We supply drives to builders of conveyors, mixers and turntables. They want a right-angle worm gearbox with a motor flange, in which the machine's own shaft passes through the box.

1. Motor: IEC 80 B5, 0.55 kW, 1,400 rpm, 3.75 N m, up to 13 kg, unsupported. Flange 200 mm, spigot 130 x 3.5, four 12 mm holes on 165; shaft 19 x 40 with a 6 mm key. It runs both ways.
2. Output: 15 to 20 rpm, and at least 150 N m continuously.
3. Driven shaft: 25 mm with an 8 mm key, held over a length of 120 mm. A chain may pull it with 3 kN, 30 mm outside that length.
4. With the motor off, the load must not turn the drive.
5. Fixing: M8 bolts at 102 x 76 mm on the base, the top or the end away from the motor. Both sides also take our torque arm: spigot 75 x 3, eight M8 on 90, offset 22.5 degrees.
6. Room: driven axis at most 80 mm above the base; at most 195 mm from the far end to the motor's mounting face; at most 260 mm high.
7. Mass: at most 8 kg without oil.
8. Life: 6,000 hours at full load, indoors near 20 C, in dust and splashes, with no fan.
9. Oil is filled on site. Filling, level check and draining must be possible with the box bolted down.
10. Volume 6,000 a year. Aim for a works cost under 250 dollars.
11. We and our suppliers do sand, die and investment casting, forging, extrusion, sheet metal, welding, moulding, turning, five-axis milling, broaching, grinding, heat treatment and coating. Gear hobbing would have to be bought outside.

---

**Speed, torque and the size of the wheel**

From 1,400 rpm down to between 15 and 20 rpm is a ratio of 70 to 93. I take 80, which gives 17.5 rpm. The motor then offers 3.75 x 80 = 300 N m before losses, so 150 N m needs an efficiency of at least 50%.

One start and 80 teeth do this in a single stage. Two starts would need 160 teeth, each half as thick on the same wheel. The lead is 3.93 mm and the worm's pitch diameter 23.9 mm, so the lead angle is atan(3.93 / (pi x 23.9)) = 3 degrees. I estimate 56% efficiency, hence 168 N m, and I rate the output at 170. A thicker worm would hold the load more surely, but at 40 mm pitch diameter the lead angle drops to 1.8 degrees and, with the same friction, the output falls to about 130 N m.

The height limit would allow axes 80 mm apart: 80 to the base, 80 between axes, 100 for the flange's radius. But gears and box grow with the cube, (80/62)^3 = 2.1, and break the 8 kg limit. At 50 mm the tooth stress rises by (62/50)^3 = 1.9. I settle on 62 mm, where I estimate 93 MPa of shear in the tooth roots against 100 allowed. A 50 mm box would fail by a wide margin.

The wheel's pitch radius is 50.1 mm, so the tooth force is 170 / 0.0501 = 3.4 kN. The same force pushes the worm along its axis, either way.

**Where the motor goes**

A worm under the wheel would sit in the oil, but the 200 mm flange would then reach 162 mm below the output axis, far through the floor. So the worm lies on top, and the flange clears the base by 34.5 mm. The wheel turns too slowly to splash oil up, so I fill the box high. The level port stands 61 mm above the output axis and holds the oil at about 56. The worm's underside is at 49, so it dips, as do both its bearings.

A coupling between motor and worm would add about another shaft length, 40 mm, and break the 195 mm limit. Instead the worm ends in a keyed socket that takes the motor's shaft directly. The far end to the motor face is 174.5 mm. The socket ends 0.5 mm below the flange's recess floor, and the input seal sits 4 mm below it. A socket 4 mm longer would stand 3.5 mm proud of that floor and take only motors whose spigot is a ring. The price is 4 mm of grip: 32 of the shaft's 40 mm are held, which is plenty for the 3.75 / 0.0095 = 395 N on its key: even over half that length it bears 395 / (16 x 2.5) = 10 MPa, where steel takes about 100.

**Keeping 3.4 kN off the flange**

The worm runs in two 40 degree angular-contact bearings, a 7007 B at the motor end and a 7304 B at the far end, back to back on two shoulders of the housing. A shoulder on the worm loads one, a lock nut the other. The flange's pilot stops 0.5 mm short of the bearing, so its four M6 studs carry only the motor. That is 130 N at about 160 mm, or 21 N m, under 200 N on each upper stud.

The nut sets 0.08 mm of end play. Aluminium grows more than steel: over the 92 mm between shoulders, 92 x 11e-6 x 70 = 0.07 mm, which uses most of it up when warm.

The output hub runs in two 6008 ball bearings with centres 75 mm apart. The chain's 3 kN acts 90 mm from the middle, so the nearer bearing sees 3 x 127.5 / 75 = 5.1 kN. With its share of the tooth force that is about 7 kN. Shims behind the outer rings centre the wheel under the worm and set 0.06 mm of end play.

**A box that bolts down on three faces**

A housing split through the worm axis would put a joint across both bearing seats. I keep it in one piece, closed at the front, with a round side cover at the rear. The 104 mm wheel enters through a 110 mm opening. Two open frames carry the bolt holes on base, top and far end, with pads 8 mm thick and thinner rails between. The wheel drum and worm tunnel lie between and through them. Five fins on each side and four below help to shed about 240 W.

Housing, cover and flange are aluminium A356. They make up roughly half of the 7.2 kg; in iron, 2.7 times as dense, that half alone would pass the limit. At 6,000 a year steel dies pay, and gravity casting suits these thick bosses and oil-tight walls. It asks for draft, and for stock on every machined face. Two slides form the channel between the frames.

**The gears**

The worm is 31CrMoV9, turned from bar. Nitriding needs no quench, so the thread is finish-cut before it and only polished afterwards. Its journals and socket are ground.

Bronze is dear, so only the rim is bronze: spun-cast CuSn12, in its nickel grade because the root margin is small. It is shrunk and keyed on a sand-cast ductile iron hub. The teeth wrap the worm and touch it along lines. They are milled on five axes, which I expect to take over two hours a rim. First lots can be made so, but 6,000 a year would take over 12,000 hours, so at full volume the rims must go out to a hobber.

Bearings, seals, O-rings, key, nuts, screws, plugs and breather are bought. The blanked aluminium rating plate is bonded on the tunnel's roof.

**Putting it together**

The rim goes on the hub with its key, then both output bearings. The wheel slides in from the rear against its shim, and the cover closes it. The 7007 B is pressed on the worm, which is screwed through the wheel's teeth from the motor end; its far journal is 20 mm, under the 20.8 mm thread root, so it passes. The far bearing, lock nut and end cap follow. Then come the studs and the flange, with its nuts started behind the ears while it is still 6 mm off its seat. The lip seals go in from outside, the input one with a stepped punch that sinks it 4 mm, and last the plugs, a leak test and the plate.

**Check against the brief**

These hold up the release: the motor's brake asked for under 4, which the model that follows doesn't have; the torque arm's direction, under 5; the heat test with a guard on, under 8; filling under a top plate, under 9; the cost, under 10; and the other tests named below.

1. Motor: flange, holes and socket met, both ways of running: 200 mm, a recess 130 x 4, four 12 mm holes on 165, and a 19 mm bore with a 6 mm keyway. Its 13 kg are met too: under 200 N a stud, against a proof load of 11.6 kN for M6 in class 8.8. The spigot may be a ring or solid; a solid one clears the socket by 1 mm. A 0.75 kW motor of the same frame would also fit, and would overload the teeth by a third, so the rating plate must name 0.55 kW as the most.
2. Speed met at 17.5 rpm. Torque 168 N m by estimate, to be tested. There is no service factor above 1, so a drive that can jam needs a torque limiter.
3. Driven shaft met: a hub 120 long, bored 25 H7 for 35 mm at each end, with an 8 mm keyway. For the chain's pull, a 6008 with a rating of 16.8 kN gives (16.8/7)^3 = 13.8 million turns, about 13,000 hours. At 5 kN, the most I allow there, the same sum gives only about 4,000.
4. Holding: missed for a load that pulls as the drive runs down; from rest, to be tested. It needs friction above about 0.05 at rest. In motion 56% efficiency means only about 0.04, so a pulling load may keep the drive turning after switch-off; vibration can also make it creep. A hoist needs a brake, and so does an inclined conveyor or any other load that can pull: a spring-applied one on the motor, for more than 170 / 80 = 2.1 N m. Motor and brake together must stay within 13 kg. Which motor with a brake keeps to that, and whether the buyer takes it, has still to be settled.
5. Fixing met on all three faces and both sides: M8 holes at 102 x 76, and spigots 75 x 3 with eight M8 on 90, offset 22.5 degrees. The flange stands 52 mm above the top face, so a plate on top must stop short of it. It also reaches 47 mm past the side faces, so a torque arm can't run toward the motor; whether the buyer's has to is still to be asked.
6. Room met: 72.5, 174.5 and 234.5 mm, against 80, 195 and 260.
7. Mass met: 7.2 kg, against 8.
8. Life: to be tested. I estimate 9,000 hours for the 7304 B, the shorter-lived worm bearing, and 10,000 for the teeth, with only 7% in hand at their roots. The oil should reach 85 to 90 C at full load in a 20 C room, the most the box is designed for; a warmer place needs less load or pauses. The casting gets nearly as hot and would burn a hand, so within people's reach it needs a guard of open mesh, set clear of it all round, so that fingers can't touch it and air still passes. Its shape follows from the bolted face, the motor and the chain, so the machine's builder fits it: openings of at most 6 mm, at least 15 mm from the casting. The rating plate, still blank in the model, has to carry the sign for a hot surface, and the manual has to give these figures. A machine plate bolted on top hides that sign and the mesh makes it hard to see, so the builder puts a second one on the outside of the guard. The oil's heat has to be measured with the guard on, as nothing is in hand for slower cooling; past 90 C, the housing needs more fin area. Lip seals with dust lips, O-rings and the breather's filter are there to keep dust and splashes out, which a dust and spray test has to show.
9. Oil service met on the base and the far end. Missed under a closed top plate, where the breather can't be lifted out: fill first, or leave an opening above it. Failing both, the oil has to go in through the level port from a pump can with a thin nozzle, which is to be tried. If that fails, the housing needs a filling port that the plate leaves free, unless the buyer agrees to the opening.
10. Cost: not costed. Die castings, a bronze rim on an iron hub and standard bearings serve it; over two hours of milling a rim will probably break it until the teeth are hobbed. A hobber's price and a full costing are needed before release.

design.py (build123d, millimetres) builds the pieces and their assembly, and ends with product, the parts list, where each made piece names the folder of its shop programs. Its other words: bodies: what moves as one, the first standing still; joins: how the copies of a body hold; joints: a tree, each at 0 in the pose drawn; couples: gears, screws, belts and cables; order: each copy with the way it comes from, and how far; show: about six seconds of the product at work; stands: false if it is held, hung or bolted down; mounted: what a wall, door or bench holds; yearly: how many are made in a year; spec: the ratings, loads, sizes and flows of such a product; fills: oil, gas, sand, potting or vacuum in a vessel, not drawn; tolerances: datums, sizes and fits that matter, by piece. Part 1 of 2:

FILE: design.py
"""Worm gearbox, 62 mm centres, 80 : 1, with a hollow output and an IEC 80 B5 motor flange."""
from functools import cache
from math import atan2, cos, hypot, pi, radians, sin, sqrt, tan

from build123d import *


# Housing: x along the worm, y along the output, z up, all from the middle of the wheel
CENTRES = 62  # worm axis over output axis
HALF, TOP = 72.5, 110  # both ends and the base; the top
FRAME_Y, WEB_Y, CHANNEL_Y = 47, 27, 22.5  # a frame's face, its pocket's floor, its back
FOOT, RAIL, CORNER = 8, 4, 6  # frame wall at the bolt pads and between them; corner bevel
PAD_FROM, RELIEF = 36.5, 1  # the walls are set back between the pads
BOLT_D, BOLT_AT, BOLT_Y, BOLT_HIGH = 9, 51, 38, 88  # M8 frame bolts at 102 x 76; top row of the far end
DRUM_R, DRUM_Y, BELLY_R = 64.5, 43, 59  # wheel drum in the pockets, and in the channel
ARM_W, ARM_TO, ARM_R, SLOT_Y = 64, 66, 53, 39  # the cross on the drum; floor of the slots round it
TUNNEL_R, ROOF = 29.5, 98.5
BOSSES = ((44.5, 35), (56, 38))  # start and radius of the steps round the motor-end bearing
FIN_PITCH, FIN_W, FIN_H, FIN_TOP = 13, 3.5, 4, 85
LOW_FIN_PITCH, LOW_FIN_W = 9, 3
GUSSETS, GUSSET_FROM, GUSSET_H = ((-44.5, 44.5), (-67, -58), (58, 67)), 88, 8
WINDOW_W, WINDOW_H, DRAIN_WINDOW = 13, 5.5, 17
NOTCHES, NOTCH_FLOOR, NOTCH_Y = (11, 17), 9, 35  # half widths at the far end and the motor end, and at their floors
TOP_NOTCH = (18, 12, 57.5)  # half widths at the face and the back; height of its floor
STOCK, BLEND, DRAFT, SLIDE_DRAFT = 1.4, 1.5, 2, 1  # on machined faces; in cast corners; degrees
SLOPE = tan(radians(SLIDE_DRAFT))
BREAK, DEBURR = 0.5, 0.3  # chamfer on turned edges; milled edges and the mouths of holes are broken by the programs

FACE_Y, FACE_R, FACE_RING_R, FACE_PAD_W = 53, 52.5, 45, 50
SPIGOT_D, SPIGOT_Y = 75, 56
SIDE_CIRCLE, SIDE_N, SIDE_M, SIDE_TAP, SIDE_DRILL = 90, 8, 8, 14, 16.5

# Side cover
COVER_Y, COVER_D, COVER_T, OPENING_D, INNER_Y = 41.5, 130, 6, 110, 31
COVER_CIRCLE, COVER_M, COVER_SCREW, COVER_TAP, COVER_DRILL, COVER_HOLE = 120, 5, 16, 11.5, 13, 5.5
COVER_PLAY = 0.05  # pilot f7
CORD, GLAND_W, GLAND_H = 2, 2.65, 1.6  # O-rings and their grooves
COVER_GLAND, FLANGE_GLAND = 35, -5.5

# Motor flange: IEC 80 B5
FLANGE_X, FLANGE_D, FLANGE_T = 102, 200, 12
RECESS_D, RECESS_H, MOTOR_CIRCLE, MOTOR_HOLE = 130, 4, 165, 12
FLANGE_H = FLANGE_X - HALF
PILOT_L, FLANGE_PLAY = 9, 0.03  # pilot f7; it stops short of the bearing and takes no thrust
NECK_R, FLANGE_WALL, RIB_W, EAR_W, EAR_T, NUT_ROOM = 33.5, 5, 17, 20, 7, 10
IN_SEAL_FROM, IN_SEAL_SUNK = 14, 4  # the seal's bore runs from here out into the recess; the seal lies this far under the recess floor
STUD_CIRCLE, STUD_M, STUD_IN, STUD_OUT, STUD_HOLE, STUD_TAP, STUD_DRILL, LUG_X = 88, 6, 12, 15, 6.6, 16, 17.5, 58.5

# Bearings, seals and rings (bore, outside, width)
# The worm runs in two 40 degree angular-contact bearings, back to back on shoulders of the housing. The nut at the far end sets 0.08 of end play,
# which the housing takes up when warm. At rated torque they last 13,000 and 9,000 hours, each in the way of turning that loads it.
THRUST_BEARING, FAR_BEARING, OUT_BEARING = (35, 62, 14), (20, 52, 15), (40, 68, 15)  # 7007 B, 7304 B, 6008
THRUST_X, FAR_X, OUT_Y = 49, -43, 30  # their inner faces
SHOULDER_D, FAR_SHOULDER_D, FAR_SHOULDER_W = 54, 44, 5
LOCK_NUT, LOCK_PITCH = (20, 32, 8), 1
FAR_JOURNAL = (FAR_X - FAR_BEARING[2] + 2 * LOCK_PITCH, FAR_X + 2)
IN_SEAL, OUT_SEAL, CAP_W = (40, 52, 7), (40, 62, 7), 7  # pressed in last, from outside; the output seals flush with their faces
NOSE_H, NOSE_L = 1, 2.5  # lead-in for a seal's lip on a shaft's end
SHIM, END_PLAY = (55, 67.8, 0.5), 0.06  # the front shim is picked to centre the wheel, the rear one for this play; the outer rings slide in H7
TIGHT = 0.01  # on the bearing journals: k6
SEAT_Y = OUT_Y + OUT_BEARING[2] + SHIM[2] + END_PLAY / 2

# Oil ports M12 x 1.5
PORT_M, PORT_PITCH, PORT_BOSS, PORT_TAP, PORT_DRILL, PORT_X, PLUG_L, PLUG_SUNK = 12, 1.5, 21, 16, 20, 64, 10, 1
DRAIN_Z, BREATHER_X, BREATHER_Z, BREATHER_SEAT, PORT_RING = -50.5, 33, 96.5, 22, (12, 16, 1.5)
LEVEL_X, LEVEL_Y, LEVEL_Z = 39, 38, 61  # at the rear: filled to here, the oil reaches the worm, both its bearings and the input seal
PLATE, PLATE_CORNER, PLATE_X = (56, 32, 0.61), 3, -32

# Gears: one right-hand start and 80 teeth
MODULE, TEETH, PRESSURE, HELIX = 1.25, 80, 14.5, 3  # at 14.5 degrees two or three teeth always share the load
THICKER = 0.2  # the bronze teeth over the standard; the steel thread is thinner by this and 0.12 of backlash
LEAD = pi * MODULE / cos(radians(HELIX))
WHEEL_R = TEETH * LEAD / (2 * pi)
WORM_D, WORM_ROOT, WORM_L, WORM_GAP = 26, 20.8, 36, 1.5  # tip (a short addendum), root, length, flat in the root
CROWN = 0.5  # the flanks wrap a worm this much larger in radius, which keeps the contact off the edges
SWIVEL = 0.25  # degrees that this larger worm is swung: either way round, the teeth open to the oil where the thread enters
ROOT_ROOM, ROOT_BALL = 0.45, 1.3  # the round root under the worm's tip, and the ball that fits it
RIM_D, RIM_W, RIM_BORE, RIM_PRESS = 104, 18, 70, 0.1  # shrunk on, H7/u6
THROAT_R = CENTRES - WHEEL_R - MODULE
RIM_KEY, RIM_KEY_DEEP, RIM_KEY_Z = (10, 8, 22), 5, -3.5  # DIN 6885 A: width, height, length; depth in the hub; its middle

# Worm socket for the IEC 80 shaft 19 x 40, and output bore 25 H7; keyways to DIN 6885
SOCKET_D, SOCKET_END, SOCKET_FLOOR = 40, 97.5, 58  # it ends under the recess floor, so that a solid motor spigot clears it
SOCKET_BORE, SOCKET_KEY = 19, (6, 2.8)
SOCKET_FIT = SOCKET_BORE + 0.02  # F7, so that the motor's shaft slides
MOUTH_D, MOUTH_L, NOTCH_CORNER = 24, 3, 1.7  # a wider mouth with a notch leads shaft and key in
ROOM_D, ROOM_W = 27, 3  # the slotting tool's run-out at the floor
WORM_END, WORM_CONE = -68, (32, 44)  # the far end stays under the root, so that it passes the wheel
HUB_D, HUB_BORE, HUB_L, KEY = 40, 25, 120, (8, 3.3)
HUB_BODY, HUB_FLANGE, HUB_FLANGE_T, HUB_SEAT, HUB_RELIEF = 47, 75, 7, 35, 28
THREADS = {5: (0.8, 4.2), 6: (1, 5), 8: (1.25, 6.8), PORT_M: (PORT_PITCH, 10.5)}  # pitch and tap drill


def circle_of(d, n):
    """n places on a circle, half a step off the axes."""
    return [(d / 2 * cos(2 * pi * (k + 0.5) / n), d / 2 * sin(2 * pi * (k + 0.5) / n)) for k in range(n)]


SIDE_HOLES, COVER_HOLES = circle_of(SIDE_CIRCLE, SIDE_N), circle_of(COVER_CIRCLE, SIDE_N)
JACK_HOLES = [(x, 0) for x in (-COVER_CIRCLE / 2, COVER_CIRCLE / 2)]  # two of the cover's screws push it off by these
STUDS = [(y, CENTRES + z) for y, z in circle_of(STUD_CIRCLE, 4)]
FOOT_BOLTS = [(x, y) for x in (-BOLT_AT, BOLT_AT) for y in (-BOLT_Y, BOLT_Y)]
FAR_BOLTS = [(y, z) for y in (-BOLT_Y, BOLT_Y) for z in (-BOLT_AT, BOLT_AT, BOLT_HIGH)]
NEAR_BOLTS = [(y, -BOLT_AT) for y in (-BOLT_Y, BOLT_Y)]
ON_WORM = Plane((0, 0, CENTRES), x_dir=(0, 0, 1), z_dir=(1, 0, 0)).location
TO_REAR = Plane((0, 0, 0), x_dir=(0, 0, 1), z_dir=(0, 1, 0)).location
TO_FRONT = Plane((0, 0, 0), x_dir=(0, 0, 1), z_dir=(0, -1, 0)).location
LEVEL_PORT = Plane((LEVEL_X, LEVEL_Y, LEVEL_Z), z_dir=(0, 1, 0)).location
ON_KEYSEAT = Plane((RIM_BORE / 2 - RIM_KEY_DEEP, 0, RIM_KEY_Z), x_dir=(0, 0, 1), z_dir=(1, 0, 0)).location
UP, DOWN = (Align.CENTER, Align.CENTER, Align.MIN), (Align.CENTER, Align.CENTER, Align.MAX)


def end(x, way=1):
    """A place at x that faces the motor end (1) or the far end (-1)."""
    return Plane((x, 0, 0), x_dir=(0, way, 0), z_dir=(way, 0, 0)).location


def turned(*profile):
    """A solid of revolution about z from its (radius, z) corners; a third size rounds a corner."""
    with BuildPart() as body:
        with BuildSketch(Plane.XZ) as section:
            with BuildLine():
                Polyline(*[corner[:2] for corner in profile], close=True)
            make_face()
            for r, z, radius in [corner for corner in profile if len(corner) == 3]:
                fillet(section.vertices().sort_by_distance((r, z))[0], radius)
        revolve(axis=Axis.Z)
    return body.part


def filled(*profile):
    """The same, solid to the axis."""
    return turned((0, profile[0][1]), *profile, (0, profile[-1][1]))


def tapped(d, tap, drill):
    """A blind tapped hole down from z = 0, with its drill point."""
    core = THREADS[d][1] / 2
    return turned((0, 0), (d / 2, 0), (d / 2, -tap), (core, -tap), (core, -drill), (0, -drill - core * tan(radians(20))))


def drafted(outline, face, foot, angle=DRAFT, edge=0):
    """An outline that is true at z = face and widens toward z = foot; a negative angle narrows it, for a pocket."""
    with BuildPart() as block:
        with BuildSketch(Plane.XY.offset(face)):
            add(outline)
        extrude(amount=foot - face)
        draft([f for f in block.faces() if abs(f.normal_at().Z) < 0.5], Plane.XY.offset(face), angle if face > foot else -angle)
        if edge:
            fillet(block.edges().group_by(Axis.Z)[-1 if angle > 0 else 0], edge)
    return block.part


def patch(x0, x1, y0, y1, corner=0):
    """A rectangle between these bounds."""
    with BuildSketch() as outline:
        with Locations(((x0 + x1) / 2, (y0 + y1) / 2)):
            Rectangle(abs(x1 - x0), abs(y1 - y0))
        if corner:
            fillet(outline.vertices(), corner)
    return outline.sketch


def figure(*corners, corner=0):
    """A polygon, its corners listed anticlockwise."""
    with BuildSketch() as outline:
        Polygon(*corners, align=None)
        if corner:
            fillet(outline.vertices(), corner)
    return outline.sketch


def cross(width, reach, radius, within=0):
    """Four arms on a disc, their ends square, or cut to a circle and rounded."""
    with BuildSketch() as outline:
        Rectangle(width, 2 * reach)
        Rectangle(2 * reach, width)
        Circle(radius)
        if within:
            Circle(within, mode=Mode.INTERSECT)
            fillet(outline.vertices(), 2)
    return outline.sketch


def face_outline():
    """The ring and four pads of a side face."""
    return cross(FACE_PAD_W, DRUM_R, FACE_RING_R, FACE_R)


def side_face(foot):
    """The four pads and the spigot of a side face as cast, along z from the middle of the wheel."""
    with BuildPart() as pads:
        add(drafted(face_outline(), FACE_Y + STOCK, foot))
        add(filled((FACE_RING_R - 1, FACE_Y), (FACE_RING_R - 1, FACE_Y + STOCK), (SPIGOT_D / 2 + STOCK + 0.15, FACE_Y + STOCK, BLEND), (SPIGOT_D / 2 + STOCK, SPIGOT_Y + STOCK)))
    return pads.part


def side_core():
    """What the die's core leaves free in a side wall: bearing and seal seats with stock, and pockets between the threads."""
    seat, seal = (d / 2 - STOCK for d in (OUT_BEARING[1], OUT_SEAL[1]))
    with BuildPart() as core:
        with Locations(Plane.XY.offset(INNER_Y - 1)), PolarLocations(SIDE_CIRCLE / 2, SIDE_N):
            Cone(6.5, 5.8, 13, align=UP)
        fillet(core.edges().group_by(Axis.Z)[-1], 2)
        add(filled((seat + 0.3, INNER_Y - 1), (seat - 0.3, SEAT_Y - STOCK, BLEND), (seal + 0.3, SEAT_Y - STOCK), (seal - 0.1, SPIGOT_Y + STOCK)))
    return core.part


def side_cuts():
    """What is machined off a side wall, outside and inside."""
    r, seat, seal = SPIGOT_D / 2, OUT_BEARING[1] / 2, OUT_SEAL[1] / 2
    with BuildPart() as cuts:
        add(turned((0, INNER_Y - 1), (seat + 0.5, INNER_Y - 1), (seat + 0.5, INNER_Y), (seat, INNER_Y + 0.5), (seat, SEAT_Y), (seal, SEAT_Y),
                   (seal, SPIGOT_Y - 0.5), (seal + 0.5, SPIGOT_Y), (r - 0.5, SPIGOT_Y), (r, SPIGOT_Y - 0.5), (r, FACE_Y),
                   (FACE_R + 2, FACE_Y), (FACE_R + 2, SPIGOT_Y + 2), (0, SPIGOT_Y + 2)))
        with Locations(*[(x, y, FACE_Y) for x, y in SIDE_HOLES]):
            add(tapped(SIDE_M, SIDE_TAP, SIDE_DRILL))
    return cuts.part


def channel_at(x):
    """Half the width of the channel between the frames, which two slides form from both ends."""
    return CHANNEL_Y + abs(x) * SLOPE


@cache
def frame(cross_y):
    """One frame as cast, lying on its back (z is the distance from the middle plane), with all that stands in its pocket."""
    outer, inner, thin = HALF + STOCK - 0.2, HALF - FOOT, HALF - RAIL
    with BuildSketch() as outline:
        add(patch(-outer, outer, -outer, outer + TOP - HALF))
        chamfer(outline.vertices(), CORNER + 2 * (outer - HALF))
        for turn, edge, short in ((0, TOP, 0), (90, HALF, 0), (180, HALF, 0), (270, HALF, 2 * NOTCHES[1] - 14)):
            with Locations(Rot(Z=turn)):
                add(figure((1 + short - PAD_FROM, edge - RELIEF), (PAD_FROM - 1, edge - RELIEF), (PAD_FROM + 2, edge + 2), (short - PAD_FROM - 2, edge + 2)), mode=Mode.SUBTRACT)
    with BuildSketch() as pocket:
        add(patch(-inner, inner, -inner, TOP - FOOT, 4.5))
        add(figure((2 - PAD_FROM, -thin), (PAD_FROM - 2, -thin), (PAD_FROM + 2, -inner + 1), (PAD_FROM + 2, TOP - FOOT - 1), (PAD_FROM - 1.5, TOP - RAIL - 1.5),
                   (1.5 - PAD_FROM, TOP - RAIL - 1.5), (-PAD_FROM - 2, TOP - FOOT - 1), (-PAD_FROM - 2, -inner + 1)))
        add(figure((-thin, 1.5 - PAD_FROM), (1 - inner, -PAD_FROM - 1.5), (inner - 1, -PAD_FROM - 1.5), (thin, 1.5 - PAD_FROM), (thin, NOTCHES[1] + 2), (inner - 1, NOTCHES[1] + 5),
                   (1 - inner, PAD_FROM + 1.5), (-thin, PAD_FROM - 1.5)))
    with BuildSketch() as slots:
        add([patch(-thin - 1, thin + 1, 1 - ARM_W / 2, ARM_W / 2 - 1), patch(1 - ARM_W / 2, ARM_W / 2 - 1, -thin - 1, 0)])
    with BuildSketch() as drum:
        Circle(DRUM_R)
    with BuildPart() as tray:
        add(drafted(outline.sketch, FRAME_Y, CHANNEL_Y - 1, SLIDE_DRAFT))
        add(drafted(pocket.sketch, FRAME_Y, WEB_Y, -DRAFT), mode=Mode.SUBTRACT)
        fillet([e for e in tray.edges().filter_by_position(Axis.Z, WEB_Y - 0.01, WEB_Y + 0.01)], 2)
        # wheel drum, with the cross on it
        add(drafted(drum.sketch, DRUM_Y, WEB_Y - 1, edge=2 if cross_y > DRUM_Y else 0))
        add(drafted(slots.sketch, SLOT_Y, WEB_Y - 1))
        add(drafted(cross(ARM_W, ARM_TO, ARM_R), cross_y, WEB_Y - 1))  # the arms' corners stay square down to the web, so that the die draws
        # worm tunnel, bearing bosses and stud lugs
        (first, small), (second, large) = BOSSES
        with Locations(Plane((0, CENTRES, 0), x_dir=(0, 1, 0), z_dir=(1, 0, 0))):
            add(filled((TUNNEL_R, -inner - 1), (TUNNEL_R, first - 0.5), (small, first), (small, second - 0.3), (large, second), (large, inner + 2)))
        for (_, z), start in zip(STUDS[::2], (LUG_X, first + 2)):
            add(drafted(patch(start, inner + 2, z - 6, z + 6, 2), STUDS[0][0] + 5.5, WEB_Y - 1))
        # five cooling fins, and the gussets under the top rail
        for k in range(-2, 3):
            add(drafted(patch(k * FIN_PITCH - FIN_W / 2, k * FIN_PITCH + FIN_W / 2, CENTRES - 5, FIN_TOP, 1.2), WEB_Y + FIN_H, WEB_Y - 1, 10, edge=1))
        for x0, x1 in GUSSETS:
            with BuildSketch(Plane.XY.offset(WEB_Y - 1)):
                add(patch(x0, x1, GUSSET_FROM - 2, TOP - RELIEF - 1))
            with BuildSketch(Plane.XY.offset(WEB_Y + GUSSET_H)):
                add(patch(x0 + 1, x1 - 1, TOP - RAIL - 1, TOP - RELIEF - 2))
            loft(ruled=True)
        # windows that drain the pockets, and the notches in the thin end walls
        add(drafted(patch(-WINDOW_W / 2, WINDOW_W / 2, ROOF, ROOF + WINDOW_H), WEB_Y + GUSSET_H + 1, CHANNEL_Y - 2, -SLIDE_DRAFT), mode=Mode.SUBTRACT)
        for way, half in zip((-1, 1), NOTCHES):
            corner = figure(*[(way * x, z) for x, z in ((inner - 1, 1 - inner), (inner - 1, DRAIN_WINDOW - inner), (inner - DRAIN_WINDOW, 1 - inner))[::way]], corner=3)
            add(drafted(corner, WEB_Y + 2.5, CHANNEL_Y - 2, -DRAFT), mode=Mode.SUBTRACT)
            with BuildSketch(Plane.YZ.offset(way * (ARM_TO + 1.2))):
                Polygon((-half, FRAME_Y), (-NOTCH_FLOOR, NOTCH_Y), (NOTCH_FLOOR, NOTCH_Y), (half, FRAME_Y), align=None)
            extrude(amount=way * FOOT, mode=Mode.SUBTRACT)
        with BuildSketch(Plane.XZ):
            Polygon((-FLANGE_X, -FRAME_Y), (FLANGE_X, -FRAME_Y), *[(x, channel_at(x)) for x in (FLANGE_X, 0, -FLANGE_X)], align=None)
        extrude(amount=TOP + 5, both=True, mode=Mode.SUBTRACT)
    return tray.part


@cache
def housing_cores():
    """The rooms that the die's steel leaves: wheel chamber, worm tunnel from both ends, and the oil ports."""
    mouth, thrust, far = (d / 2 - STOCK for d in (OPENING_D, THRUST_BEARING[1], FAR_BEARING[1]))
    with BuildPart() as chamber:
        with Locations(TO_FRONT):
            add(filled((mouth, -DRUM_Y), (mouth - (DRUM_Y + INNER_Y) * SLOPE * 0.7, INNER_Y, BLEND)))
            add(side_core())
    shoulder, inboard = FAR_SHOULDER_D / 2, FAR_X + FAR_SHOULDER_W
    near = ON_WORM * filled((shoulder + 1.8, inboard, BLEND), (shoulder + 3.4, THRUST_X - 4), (SHOULDER_D / 2 - 0.2, THRUST_X - 3), (SHOULDER_D / 2, THRUST_X + STOCK),
                            (thrust - 0.3, THRUST_X + STOCK, BLEND), (thrust + 0.2, HALF + 2))
    rear = ON_WORM * filled((far + 0.3, -HALF - 2), (far - 0.2, FAR_X - STOCK, 1), (shoulder + 0.1, FAR_X - STOCK), (shoulder - 0.1, inboard))
    drain = end(PORT_X) * Pos(0, DRAIN_Z) * filled((4.3, 0), (3.4, 14 - PORT_X))
    return chamber.part, near, rear, drain, LEVEL_PORT * filled((4.3, 0), (3.8, -PORT_TAP))


@cache
def housing_casting():
    wide, near = WEB_Y - 1.5, HALF + STOCK
    with BuildPart() as casting:
        # what lies in the channel: belly, tunnel, drain boss and low fins
        with BuildSketch(Plane.XZ):
            Circle(BELLY_R)
            floor = [(x, CENTRES - r - (near - abs(x)) * SLOPE) for x, r in ((-near, TUNNEL_R), (0, TUNNEL_R), (0, BOSSES[1][1]), (near, BOSSES[1][1]))]
            Polygon(*floor, *[(x, ROOF - abs(x) * SLOPE) for x in (near, 0, -near)], align=None)
        extrude(amount=wide, both=True)
        with Locations(end(PORT_X) * Pos(0, DRAIN_Z)):
            add(filled((PORT_BOSS / 2, 0), (PORT_BOSS / 2 + PORT_X * SLOPE, -PORT_X)))
        for k in range(4):
            y = (k - 1.5) * LOW_FIN_PITCH
            with Locations(end(0, -1)):
                add(drafted(patch(y - LOW_FIN_W / 2, y + LOW_FIN_W / 2, -ARM_TO, -NOTCH_FLOOR * 3), BELLY_R - 1, 0, SLIDE_DRAFT))
        with Locations(Plane.XZ):
            add(front_frame())
        add(mirror(Plane.XZ * frame(DRUM_Y), Plane.XZ, mode=Mode.PRIVATE))
        with Locations(LEVEL_PORT):
            add(filled((PORT_BOSS / 2, 0), (PORT_BOSS / 2 + 0.5, wide - LEVEL_Y)))
        for core in housing_cores():
            add(core, mode=Mode.SUBTRACT)
    return casting.part


def front_frame():
    """The front frame carries the closed side face, and a notch with a small boss in its top arm."""
    wide, narrow, floor = TOP_NOTCH
    with BuildPart() as front:
        add(frame(FRAME_Y))
        with BuildSketch(Plane.XY.offset(FRAME_Y)):
            add(patch(-wide, wide, floor, ARM_TO + 2))
        with BuildSketch(Plane.XY.offset(SLOT_Y)):
            add(patch(-narrow, narrow, floor + 0.5, ARM_TO + 2))
        loft(ruled=True, mode=Mode.SUBTRACT)
        with BuildSketch() as step:
            add(patch(0.5 - wide, wide - 0.5, 0, floor + 1))
            Circle(ARM_R, mode=Mode.SUBTRACT)
        add(drafted(step.sketch, FRAME_Y, FRAME_Y - 3, -DRAFT), mode=Mode.SUBTRACT)
        with Locations(Plane((0, FACE_R - 2, FRAME_Y - 13), z_dir=(0, 1, 0))):
            add(filled((12.7, 0), (12.7, floor - FACE_R + 1.8), (0.1, floor - FACE_R + 2.6)))
        add(side_face(FRAME_Y - 1))
    return front.part


@cache
def make_housing():
    seat = THRUST_BEARING[1] / 2
    with BuildPart() as housing:
        add(housing_casting())
        with Locations((0, 0, (TOP - HALF) / 2)):  # pads and flange seat milled
            Box(2 * HALF, 3 * HALF, HALF + TOP, mode=Mode.INTERSECT)
        with Locations(TO_FRONT):
            add(side_cuts(), mode=Mode.SUBTRACT)
        with Locations(TO_REAR):  # seat of the cover
            add(filled((OPENING_D / 2, INNER_Y - 1), (OPENING_D / 2, COVER_Y - 1), (OPENING_D / 2 + 1, COVER_Y), (COVER_D / 2 + 0.5, COVER_Y), (COVER_D / 2 + 0.5, FRAME_Y)), mode=Mode.SUBTRACT)
            with Locations(*[(x, y, COVER_Y) for x, y in COVER_HOLES]):
                add(tapped(COVER_M, COVER_TAP, COVER_DRILL), mode=Mode.SUBTRACT)
        with Locations(ON_WORM):  # both worm seats, in line
            add(filled((seat, THRUST_X), (seat, HALF - 1), (seat + 1, HALF)), mode=Mode.SUBTRACT)
            add(filled((FAR_BEARING[1] / 2 + 0.5, -HALF), (FAR_BEARING[1] / 2, 0.5 - HALF), (FAR_BEARING[1] / 2, FAR_X)), mode=Mode.SUBTRACT)
        with Locations(*[end(HALF) * Pos(y, z) for y, z in STUDS]):
            add(tapped(STUD_M, STUD_TAP, STUD_DRILL), mode=Mode.SUBTRACT)
        with Locations(*[Pos(x, y, TOP) for x, y in FOOT_BOLTS], *[Pos(x, y, -HALF) * Rot(X=180) for x, y in FOOT_BOLTS],
                       *[end(-HALF, -1) * Pos(y, z) for y, z in FAR_BOLTS], *[end(HALF) * Pos(y, z) for y, z in NEAR_BOLTS]):
            Cylinder(BOLT_D / 2, FOOT + 1.5, align=DOWN, mode=Mode.SUBTRACT)
        with Locations(end(PORT_X) * Pos(0, DRAIN_Z), LEVEL_PORT):
            add(tapped(PORT_M, PORT_TAP, PORT_DRILL), mode=Mode.SUBTRACT)
        with Locations((BREATHER_X, 0, BREATHER_Z)):
            Cylinder(BREATHER_SEAT / 2, ROOF - BREATHER_Z, align=UP, mode=Mode.SUBTRACT)
            Cylinder(PORT_M / 2, PORT_TAP, align=DOWN, mode=Mode.SUBTRACT)
    return housing.part


def gland(r, z):
    """Corners of an O-ring groove that starts at z in a pilot of radius r."""
    return (r, z), (r - GLAND_H, z), (r - GLAND_H, z + GLAND_W), (r, z + GLAND_W)


@cache
def cover_casting():
    """Along z from the middle of the wheel; the dies part at the outer face of its rim."""
    pilot, rim = OPENING_D / 2 + STOCK, COVER_D / 2 + STOCK
    with BuildPart() as casting:
        add(filled((pilot - 0.2, INNER_Y), (pilot + 0.2, COVER_Y - STOCK, BLEND), (rim - 0.2, COVER_Y - STOCK), (rim, COVER_Y + COVER_T)))
        add(side_face(COVER_Y + COVER_T - 1))
        fillet(casting.faces().filter_by_position(Axis.Z, COVER_Y + COVER_T - 0.01, COVER_Y + COVER_T + 0.01)[0].inner_wires().edges(), BLEND)
        add(side_core(), mode=Mode.SUBTRACT)
    return casting.part


def make_cover():
    pilot, rim, top = (OPENING_D - COVER_PLAY) / 2, COVER_D / 2, COVER_Y + COVER_T
    with BuildPart() as cover:
        add(cover_casting())
        add(filled((pilot - 1, INNER_Y), (pilot, INNER_Y + 1), *gland(pilot, COVER_GLAND), (pilot, COVER_Y), (rim - BREAK, COVER_Y), (rim, COVER_Y + BREAK),
                   (rim, top - BREAK), (rim - 2 * BREAK, top + BREAK), (rim - 2 * BREAK, SPIGOT_Y + 1)), mode=Mode.INTERSECT)
        add(side_cuts(), mode=Mode.SUBTRACT)
        with Locations(*[(x, y, COVER_Y) for x, y in COVER_HOLES]):
            Cylinder(COVER_HOLE / 2, COVER_T, align=UP, mode=Mode.SUBTRACT)
        with Locations(*[(x, y, COVER_Y) for x, y in JACK_HOLES]):
            Cylinder(COVER_M / 2, COVER_T, align=UP, mode=Mode.SUBTRACT)
    return cover.part


@cache
def flange_casting():
    """Along z from the face that seats on the housing."""
    rim, recess, pilot = FLANGE_D / 2 + STOCK, RECESS_D / 2, THRUST_BEARING[1] / 2 + STOCK
    face, floor, back = FLANGE_H + STOCK, FLANGE_H - RECESS_H, FLANGE_H - FLANGE_T
    seal = IN_SEAL[1] / 2 - STOCK
    with BuildPart() as casting:
        add(turned((seal + STOCK + 1, -PILOT_L - STOCK), (pilot - 0.2, -PILOT_L - STOCK), (NECK_R, floor - FLANGE_WALL, 2),
                   (recess + 1, floor - FLANGE_WALL, 2), (recess + 6, FLANGE_H - FLANGE_WALL, 2), (rim - 6.5, FLANGE_H - FLANGE_WALL, 2), (rim - 6, back), (rim - 0.3, back),
                   (rim, face), (recess - STOCK + 0.1, face), (recess - STOCK - 0.1, floor + STOCK, BLEND), (seal - 0.1, floor + STOCK),
                   (seal + 0.3, IN_SEAL_FROM), (seal + STOCK + 0.5, IN_SEAL_FROM - 2, BLEND)))
        with BuildSketch() as rib:
            add(patch(NECK_R - 3, rim - 3, -RIB_W / 2, RIB_W / 2))
            with Locations((MOTOR_CIRCLE / 2, 0)):
                Circle(MOTOR_HOLE / 2 + FLANGE_WALL)
        with BuildSketch() as ear:
            with Locations((STUD_CIRCLE / 2 - 2.5, 0)):
                SlotOverall(EAR_W + 5, EAR_W)
            add(patch(NECK_R - 3, STUD_CIRCLE / 2, -EAR_W / 2, EAR_W / 2))
        with PolarLocations(0, 4):
            add(drafted(rib.sketch, back, floor, DRAFT))
            add(drafted(ear.sketch, -STOCK, floor - 2, SLIDE_DRAFT))
        with Locations((0, 0, face)), PolarLocations(MOTOR_CIRCLE / 2, 4):
            Cone(MOTOR_HOLE / 2 - STOCK - 0.3, MOTOR_HOLE / 2 - STOCK + 0.2, FLANGE_T + STOCK, align=DOWN, mode=Mode.SUBTRACT)
    return casting.part


def make_flange():
    pilot, seal, floor = (THRUST_BEARING[1] - FLANGE_PLAY) / 2, IN_SEAL[1] / 2, FLANGE_H - RECESS_H
    rim, recess, back = FLANGE_D / 2, RECESS_D / 2, FLANGE_H - FLANGE_T
    with BuildPart() as flange:
        add(flange_casting())
        add(turned((seal, -PILOT_L), (pilot - 0.5, -PILOT_L), (pilot, 0.5 - PILOT_L), *gland(pilot, FLANGE_GLAND), (pilot, 0), (rim - 2 * BREAK, 0),
                   (rim - 2 * BREAK, back - BREAK), (rim, back + BREAK), (rim, FLANGE_H - BREAK), (rim - BREAK, FLANGE_H),
                   (recess + BREAK, FLANGE_H), (recess, FLANGE_H - BREAK), (recess, floor), (seal + 0.5, floor), (seal, floor - 0.5)), mode=Mode.INTERSECT)
        add(turned((NECK_R + 1, EAR_T), (RECESS_D / 2, EAR_T), (RECESS_D / 2, EAR_T + NUT_ROOM), (NECK_R + 1, EAR_T + NUT_ROOM)), mode=Mode.SUBTRACT)  # room for the nuts
        with PolarLocations(MOTOR_CIRCLE / 2, 4):
            Cylinder(MOTOR_HOLE / 2, FLANGE_H, align=UP, mode=Mode.SUBTRACT)
        with PolarLocations(STUD_CIRCLE / 2, 4):
            Cylinder(STUD_HOLE / 2, EAR_T, align=UP, mode=Mode.SUBTRACT)
    return flange.part


def keyway(bore, key, start, stop, corner=0):
    """A hub keyway on +x; key is its width and depth."""
    with BuildPart() as slot:
        with BuildSketch(Plane.XY.offset(start)):
            add(patch(0, bore / 2 + key[1], -key[0] / 2, key[0] / 2, corner))
        extrude(amount=stop - start)
    return slot.part


def make_worm():
    """Along z from the mesh. The thread is finish-cut, nitrided without a quench and polished to Ra 0.4, in place of being ground."""
    far, root, tip, seat, socket, bore, mouth = (d / 2 for d in (FAR_BEARING[0] + TIGHT, WORM_ROOT, WORM_D, THRUST_BEARING[0] + TIGHT, SOCKET_D, SOCKET_FIT, MOUTH_D))
    room, shoulder, rise, step = SOCKET_FLOOR + ROOM_W, THRUST_X + THRUST_BEARING[2], tip - root, SOCKET_END - MOUTH_L
    thread, (start, stop) = LOCK_NUT[0] / 2, FAR_JOURNAL
    flank = (rise + 0.5) * tan(radians(PRESSURE))
    with BuildPart() as turn:  # one turn of the groove
        with BuildLine() as path:
            Helix(LEAD, LEAD, root)
        with BuildSketch(Plane.XZ):
            Polygon((root + 0.01, -WORM_GAP / 2), (tip + 0.5, -WORM_GAP / 2 - flank), (tip + 0.5, WORM_GAP / 2 + flank), (root + 0.01, WORM_GAP / 2), align=None)
        sweep(path=path.line, is_frenet=True)
    with BuildPart() as worm:
        add(turned((0, WORM_END), (thread - 0.7, WORM_END), (thread, WORM_END + 0.7), (thread, start), (far, start), (far, stop), (root - 0.05, stop + 1),
                   (root - 0.05, -WORM_L / 2 - rise), (tip, -WORM_L / 2), (tip, WORM_L / 2), (root - 0.05, WORM_L / 2 + rise), (root - 0.05, WORM_CONE[0]), (seat, WORM_CONE[1]),
                   (seat, shoulder), (socket, shoulder), (socket, SOCKET_END - NOSE_L), (socket - NOSE_H, SOCKET_END), (mouth, SOCKET_END), (mouth, step), (bore + 0.5, step),
                   (bore, step - 0.5), (bore, room), (ROOM_D / 2, room), (ROOM_D / 2, SOCKET_FLOOR), (0, SOCKET_FLOOR)))
        add(keyway(SOCKET_BORE, SOCKET_KEY, room - 1, SOCKET_END), mode=Mode.SUBTRACT)
        add(keyway(MOUTH_D, KEY, step, SOCKET_END, NOTCH_CORNER), mode=Mode.SUBTRACT)
        turns = round(WORM_L / 2 / LEAD) + 1
        for k in range(-turns, turns + 1):
            with Locations((0, 0, (k - 0.5) * LEAD)):
                add(turn.part, mode=Mode.SUBTRACT)
    return worm.part


def make_hub():
    r, bore, half, seat, face = (HUB_D + TIGHT) / 2, HUB_BORE / 2, HUB_L / 2, (RIM_BORE + RIM_PRESS) / 2, RIM_W / 2
    body, flange, back, relief = HUB_BODY / 2, HUB_FLANGE / 2, -RIM_W / 2 - HUB_FLANGE_T, HUB_L / 2 - HUB_SEAT
    with BuildPart() as hub:
        add(turned((bore + 1, -half), (r - NOSE_H, -half), (r, NOSE_L - half), (r, -OUT_Y), (body, -OUT_Y), (body, back - 2), (body + 2, back), (flange, back), (flange, -face),
                   (seat, -face), (seat, face), (seat - 0.5, face + 1), (body + 2, face + 1), (body, face + 3), (body, OUT_Y), (r, OUT_Y), (r, half - NOSE_L), (r - NOSE_H, half),
                   (bore + 1, half), (bore, half - 1), (bore, relief), (HUB_RELIEF / 2, relief - 3), (HUB_RELIEF / 2, 3 - relief), (bore, -relief), (bore, 1 - half)))
        add(keyway(HUB_BORE, KEY, -half, half), mode=Mode.SUBTRACT)
        with BuildSketch(ON_KEYSEAT):
            SlotOverall(RIM_KEY[2], RIM_KEY[0])
        extrude(amount=2 * RIM_KEY[1], mode=Mode.SUBTRACT)
    return hub.part


def tooth_gap(z):
    """The gap about +x that the worm's thread sweeps out at height z, as it rolls with the wheel."""
    axis, pitch, tip = CENTRES + CROWN, CENTRES - WHEEL_R + CROWN, WORM_D / 2 + CROWN
    foot, root = (axis - sqrt(r**2 - z**2) for r in (tip + 0.05, tip + ROOT_ROOM))

    def twist(x):
        return LEAD * atan2(z, axis - x) / (2 * pi) + z * tan(radians(SWIVEL))

    def flank(r, way):
        angles = []
        for x in (foot + (r - foot) * k / 40 for k in range(41)):
            thread = (LEAD / 2 - THICKER) / 2 + (pitch - hypot(axis - x, z)) * tan(radians(PRESSURE)) + way * twist(x)
            y = sqrt(max(r**2 - x**2, 0))
            angles.append(thread / WHEEL_R + abs(atan2(y, x) - y / WHEEL_R))
        return r * cos(max(angles)), way * r * sin(max(angles))

    depth, shares = max(RIM_D / 2 + 0.1 - foot, 0.8), [0.03, 0.3, 0.65, 1]
    left, right = ([flank(foot + share * depth, way) for share in shares] for way in (-1, 1))
    with BuildSketch() as gap:
        with BuildLine():
            for points in (left, right):
                add(Edge.make_spline([Vector(p) for p in points], parameters=shares))
            ThreePointArc(left[0], (root, twist(foot)), right[0])
            Line(left[-1], right[-1])
        make_face()
    return gap.sketch


def make_rim():
    """A throated wheel whose flanks wrap the worm and bear along lines. It is shrunk and keyed on the hub, not cast on."""
    r, half, bore = RIM_D / 2, RIM_W / 2, RIM_BORE / 2
    with BuildPart() as gap:
        for z in ((half + 0.5) * k / 3 for k in range(-3, 4)):
            with BuildSketch(Plane.XY.offset(z)):
                add(tooth_gap(z))
        loft()
    with BuildPart() as rim:
        add(turned((bore, 1 - half), (bore + 1, -half), (r, -half), (r, half), (bore + 1, half), (bore, half - 1)))
        Torus(CENTRES, THROAT_R, mode=Mode.SUBTRACT)
        add(keyway(RIM_BORE, (RIM_KEY[0], KEY[1]), -half, half), mode=Mode.SUBTRACT)
        with PolarLocations(0, TEETH, 180 / TEETH):
            add(gap.part, mode=Mode.SUBTRACT)
    return rim.part


def make_plate():
    with BuildPart() as plate:
        with BuildSketch():
            RectangleRounded(*PLATE[:2], PLATE_CORNER)
        extrude(amount=PLATE[2])
    return plate.part


# Bought parts
def track(r, w):
    """Corners of the groove in which the balls run, and by which one ring holds the other."""
    return (r, w / 2 - 2.5), (r - 1, w / 2 - 2), (r - 1, w / 2 + 2), (r, w / 2 + 2.5)


def make_inner_ring(d, outside, w):
    r = d / 2 + 0.16 * (outside - d)
    return turned((d / 2, 0.5), (d / 2 + 0.5, 0), (r, 0), *track(r, w), (r, w), (d / 2 + 0.5, w), (d / 2, w - 0.5))


def make_outer_ring(d, outside, w):
    """With the balls and cage, which lie a little below the faces."""
    r, land = d / 2 + 0.16 * (outside - d) + 0.25, outside / 2 - 0.14 * (outside - d)
    return turned((r, 0.3), (land, 0.3), (land, 0), (outside / 2 - 0.3, 0), (outside / 2, 0.3), (outside / 2, w - 0.3), (outside / 2 - 0.3, w), (land, w), (land, w - 0.3),
                  (r, w - 0.3), *track(r, w)[::-1])


def make_seal(d, outside, w):
    """DIN 3760 type AS: the flat air side and its dust lip lie on z = 0, the lip and its garter spring face the oil."""
    r, h = d / 2, (outside - d) / 2
    ring = [(1, 0), (1, 0.9), (0.93, 1), (0.76, 1), (0.72, 0.95), (0.72, 0.28)]
    lip = [(0.3, 0.28), (0.25, 0.42), (0.3, 0.56), (0.4, 0.62), (0.4, 0.72), (0.36, 0.88), (0.3, 0.95), (0.23, 0.95), (0, 0.72), (0.2, 0.28), (0, 0.08), (0, 0)]
    return turned(*[(r + a * h, b * w) for a, b in ring], *[(r + a * w, b * w) for a, b in lip])


def make_lock_nut(d, outside, w):
    with BuildPart() as nut:
        add(turned((d / 2, 0), (outside / 2 - 2.5, 0), (outside / 2, 1.5), (outside / 2, w), (d / 2, w)))
        with PolarLocations(outside / 2, 4):
            Box(4, 4, w, align=UP, mode=Mode.SUBTRACT)
    return nut.part


def make_key(width, height, length):
    with BuildPart() as key:
        with BuildSketch():
            SlotOverall(length, width)
        extrude(amount=height)
    return key.part


def make_shim(d, outside, t):
    return turned((d / 2, 0), (outside / 2, 0), (outside / 2, t), (d / 2, t))


def make_cap():
    r = FAR_BEARING[1] / 2
    return turned((0, 0), (r - 0.5, 0), (r, 0.5), (r, CAP_W - 1), (r - 0.5, CAP_W), (r - 2.5, CAP_W), (r - 2.5, 2), (0, 2))


def make_oring(bore):
    with BuildPart() as ring:
        Torus((bore + CORD) / 2, CORD / 2)
    return ring.part


def hexagon(across, start, stop):
    with BuildPart() as prism:
        with BuildSketch(Plane.XY.offset(start)):
            RegularPolygon(across / 2, 6, major_radius=False)
        extrude(amount=stop - start)
    return prism.part


def make_screw(d, length, head, key):
    with BuildPart() as screw:
        add(filled((d / 2 - 0.6, -length), (d / 2, 0.6 - length), (d / 2, 0), (head / 2, 0), (head / 2, 0.9 * d), (head / 2 - 0.4, d)))
        add(hexagon(key, 0.45 * d, d), mode=Mode.SUBTRACT)
    return screw.part


def make_stud():
    return filled((STUD_M / 2 - 0.6, -STUD_IN), (STUD_M / 2, 0.6 - STUD_IN), (STUD_M / 2, STUD_OUT - 0.6), (STUD_M / 2 - 0.6, STUD_OUT))


def make_nut():
    with BuildPart() as nut:
        add(hexagon(10, 0, 6))
        add(filled((7.1, 0), (7.1, 1.1), (4.9, 2)))
        add(turned((STUD_M / 2, 0), (8, 0), (8, 4.2), (4.9, 6), (STUD_M / 2, 6)), mode=Mode.INTERSECT)
    return nut.part


def make_plug():
    with BuildPart() as plug:
        add(filled((PORT_M / 2 - 0.9, -PLUG_L), (PORT_M / 2, 0.9 - PLUG_L), (PORT_M / 2, -0.9), (PORT_M / 2 - 0.9, 0)))
        add(hexagon(6, -5, 0), mode=Mode.SUBTRACT)
    return plug.part


def make_breather():
    with BuildPart() as breather:
        add(hexagon(17, 0, 4.5))
        add(filled((PORT_M / 2, -PLUG_L), (PORT_M / 2, 4.5), (4, 5.5)))
        with Locations((0, 0, 2.2)):  # the air's way out, through two flats
            Cylinder(3, PLUG_L + 2.2, align=DOWN, mode=Mode.SUBTRACT)
            Cylinder(1, 20, rotation=(90, 0, 0), mode=Mode.SUBTRACT)
    return breather.part

if __name__ == "__main__":
    BOX = Pos(0, 0, HALF)
    WORM, REAR, FRONT = BOX * ON_WORM, BOX * TO_REAR, BOX * TO_FRONT
    FLANGE, FLIP = WORM * Pos(0, 0, HALF) * Rot(Z=45), Rot(X=180)
    SIDES = (FRONT, REAR)
    out_seal, plug, stud, nut = make_seal(*OUT_SEAL), make_plug(), make_stud(), make_nut()
    cover_screw = make_screw(COVER_M, COVER_SCREW, 8.5, 4)
    assembly = Compound(children=[
        BOX * make_housing(),  # Housing-1
        REAR * make_cover(),  # Side cover-1
        FLANGE * make_flange(),  # Motor flange-1
        WORM * make_worm(),  # Worm shaft-1
        REAR * make_hub(),  # Output hub-1
        REAR * make_rim(),  # Wheel rim-1
        REAR * ON_KEYSEAT * make_key(*RIM_KEY),  # Rim key-1
        BOX * Pos(PLATE_X, 0, ROOF + PLATE_X * SLOPE) * Rot(Y=-SLIDE_DRAFT) * make_plate(),  # Rating plate-1
        WORM * Pos(0, 0, THRUST_X) * make_inner_ring(*THRUST_BEARING),  # Motor-end bearing inner ring-1
        WORM * Pos(0, 0, THRUST_X) * make_outer_ring(*THRUST_BEARING),  # Motor-end bearing outer ring-1
        WORM * Pos(0, 0, FAR_X) * FLIP * make_inner_ring(*FAR_BEARING),  # Far bearing inner ring-1
        WORM * Pos(0, 0, FAR_X) * FLIP * make_outer_ring(*FAR_BEARING),  # Far bearing outer ring-1
        *[side * Pos(0, 0, OUT_Y) * make_inner_ring(*OUT_BEARING) for side in SIDES],  # Output bearing inner ring
        *[side * Pos(0, 0, OUT_Y) * make_outer_ring(*OUT_BEARING) for side in SIDES],  # Output bearing outer ring
        *[side * Pos(0, 0, SEAT_Y) * FLIP * make_shim(*SHIM) for side in SIDES],  # Shim ring
        WORM * Pos(0, 0, FAR_X - FAR_BEARING[2]) * FLIP * make_lock_nut(*LOCK_NUT),  # Lock nut-1
        *[side * Pos(0, 0, SPIGOT_Y) * FLIP * out_seal for side in SIDES],  # Output seal
        FLANGE * Pos(0, 0, FLANGE_H - RECESS_H - IN_SEAL_SUNK) * FLIP * make_seal(*IN_SEAL),  # Input seal-1
        WORM * Pos(0, 0, 0.5 - HALF) * make_cap(),  # End cap-1
        REAR * Pos(0, 0, COVER_GLAND + GLAND_W / 2) * make_oring(OPENING_D - 2 * CORD),  # Cover O-ring-1
        FLANGE * Pos(0, 0, FLANGE_GLAND + GLAND_W / 2) * make_oring(THRUST_BEARING[1] - 2 * CORD),  # Flange O-ring-1
        *[REAR * Pos(x, y, COVER_Y + COVER_T) * cover_screw for x, y in COVER_HOLES],  # Cover screw, thread lock
        *[BOX * end(HALF) * Pos(y, z) * stud for y, z in STUDS],  # Flange stud, thread lock
        *[BOX * end(HALF + EAR_T) * Pos(y, z) * nut for y, z in STUDS],  # Flange nut, thread lock
        BOX * end(PORT_X - PLUG_SUNK) * Pos(0, DRAIN_Z) * plug,  # Drain plug-1
        BOX * LEVEL_PORT * plug,  # Level plug-1
        BOX * Pos(BREATHER_X, 0, BREATHER_Z) * make_shim(*PORT_RING),  # Sealing ring-1
        BOX * Pos(BREATHER_X, 0, BREATHER_Z + PORT_RING[2]) * make_breather(),  # Breather-1
    ])


def copies(name, n):
    return [f"{name}-{k + 1}" for k in range(n)]


def put(names, way, travel, **more):
    return {"put": [names] if isinstance(names, str) else names, "from": way, "travel": travel, **more}


def rings(name, k=1):
    return [f"{name} inner ring-{k}", f"{name} outer ring-{k}"]


PAINT, WORM_Z = "#3b3e3d paint", HALF + CENTRES
MOTOR_END, FAR_END, BEHIND, BEFORE, ABOVE = [1, 0, 0], [-1, 0, 0], [0, 1, 0], [0, -1, 0], [0, 0, 1]
RUBBER = {"material": "rubber NBR", "finish": "black rubber"}
RING = {"material": "bearing steel 100Cr6", "finish": "ground steel"}
PORT_THREAD = {"male": True, "d": PORT_M, "pitch": PORT_PITCH, "from": [0, 0, 0], "to": [0, 0, -PLUG_L]}
PLUG = {"bought": "taper screw plug DIN906 M12x1.5, steel, hexagon socket 6", "material": "mild steel S235", "finish": "blackened steel", "grams": 6.9,
        "threads": [{**PORT_THREAD, "taper": "1:16"}]}  # fitted with thread sealant
NUTS = copies("Flange nut, thread lock", 4)
# The motor is an IEC 80 of 0.55 kW at 1400 rpm, and no larger: at 56% it gives 168 N m, a service factor of 1.
# The teeth then bear 430 MPa on the flank and 93 of shear in the root, against 520 and 100 for spun CuSn12Ni (ISO/TS 14521, 10,000 hours).
RATED_NM, MOTOR_NM, EFFICIENCY = 170, 3.75, 0.56

product = {
    "name": "Worm gearbox with motor flange",
    "yearly": 6000,
    "pieces": {
        "Housing": {"folder": "housing", "material": "aluminium A356", "finish": PAINT},
        "Side cover": {"folder": "side_cover", "material": "aluminium A356", "finish": PAINT},
        "Motor flange": {"folder": "motor_flange", "material": "aluminium A356", "finish": PAINT},
        "Worm shaft": {"folder": "worm_shaft", "material": "nitriding steel 31CrMoV9", "finish": "blackened steel"},
        "Output hub": {"folder": "output_hub", "material": "ductile iron", "finish": "blackened steel"},  # black phosphate on iron
        "Wheel rim": {"folder": "wheel_rim", "material": "bronze CuSn12", "finish": "bronze"},  # its nickel grade, CuSn12Ni2 (CC484K)
        "Rating plate": {"folder": "rating_plate", "material": "aluminium 5052-H32", "finish": "aluminium"},
        **{f"{name} {ring} ring": {"bought": bought, **RING, "grams": grams} for ring, grams in (("inner", 48), ("outer", 105)) for name, bought in (
            ("Motor-end bearing", "angular contact bearing 7007 B, 35 x 62 x 14, 40 deg, C 22.4 kN"), ("Far bearing", "angular contact bearing 7304 B, 20 x 52 x 15, 40 deg, C 19 kN"))},
        **{f"Output bearing {ring} ring": {"bought": "BEARING 6008"} for ring in ("inner", "outer")},
        "Shim ring": {"bought": "shim ring 55 x 68 x 0.5, steel, DIN 988", "material": "steel strip, cold rolled", "finish": "steel", "grams": 4.9},
        "Lock nut": {"bought": "self-locking slotted bearing nut M20 x 1, 32 x 8, with nylon insert", "material": "steel C45", "finish": "zinc steel", "grams": 24,
                     "threads": [{"male": False, "d": LOCK_NUT[0], "pitch": LOCK_PITCH, "from": [0, 0, 0], "to": [0, 0, LOCK_NUT[2]]}]},
        "Rim key": {"bought": "parallel key DIN6885 A 10 x 8 x 22, steel C45", "material": "steel C45", "finish": "bright steel", "grams": 12.5},
        "Output seal": {"bought": "rotary shaft seal 40 x 62 x 7, type AS, nbr", **RUBBER, "grams": 27},
        "Input seal": {"bought": "rotary shaft seal 40 x 52 x 7, type AS, fkm", **RUBBER, "material": "rubber FKM", "grams": 14},
        "End cap": {"bought": "sealing end cap 52 x 7, nbr on steel", **RUBBER, "grams": 19},
        "Cover O-ring": {"bought": "ORING 106x2", **RUBBER},
        "Flange O-ring": {"bought": "ORING 58x2", **RUBBER},
        "Cover screw, thread lock": {"bought": "ISO4762 M5x16"},
        "Flange stud, thread lock": {"bought": "stud DIN 835 M6 x 15, 8.8, 12 long in the casting", "material": "bolt steel 23MnB4", "finish": "zinc steel", "grams": 5,
                                     "threads": [{"male": True, "d": STUD_M, "pitch": 1, "from": [0, 0, a], "to": [0, 0, b]} for a, b in ((0, -STUD_IN), (3, STUD_OUT))]},
        "Flange nut, thread lock": {"bought": "flange nut M6, class 8, zinc plated, DIN 6923", "material": "steel, class 8", "finish": "zinc steel", "grams": 3.8,
                                    "threads": [{"male": False, "d": STUD_M, "pitch": 1, "from": [0, 0, 0], "to": [0, 0, 6]}]},
        "Drain plug": PLUG,
        "Level plug": PLUG,
        "Sealing ring": {"bought": "flat sealing ring DIN 7603 12 x 16 x 1.5, copper, for M12", "material": "copper", "finish": "copper", "grams": 1.2},
        "Breather": {"bought": "breather plug M12x1.5 with sintered filter", "material": "brass C360", "finish": "brass", "grams": 16, "threads": [PORT_THREAD]},
    },
    "bodies": {
        "housing": ["Housing-1"],
        "worm": ["Worm shaft-1", "Motor-end bearing inner ring-1", "Far bearing inner ring-1", "Lock nut-1"],
        "wheel": ["Output hub-1", "Wheel rim-1", "Rim key-1", *copies("Output bearing inner ring", 2)],
    },
    "joins": [
        ["Wheel rim-1", "Output hub-1", "press"],  # its grip carries the torque, and so does the key alone
        *[[ring, "Output hub-1", "press"] for ring in copies("Output bearing inner ring", 2)],
        *[[ring, "Worm shaft-1", "press"] for ring in ("Motor-end bearing inner ring-1", "Far bearing inner ring-1")],
        # seals and cap are sold oversize, and drawn as they sit in their bores
        ["Output seal-1", "Housing-1", "press"], ["Output seal-2", "Side cover-1", "press"], ["Input seal-1", "Motor flange-1", "press"],
        ["End cap-1", "Housing-1", "press"], ["Rating plate-1", "Housing-1", "glue"],
    ],
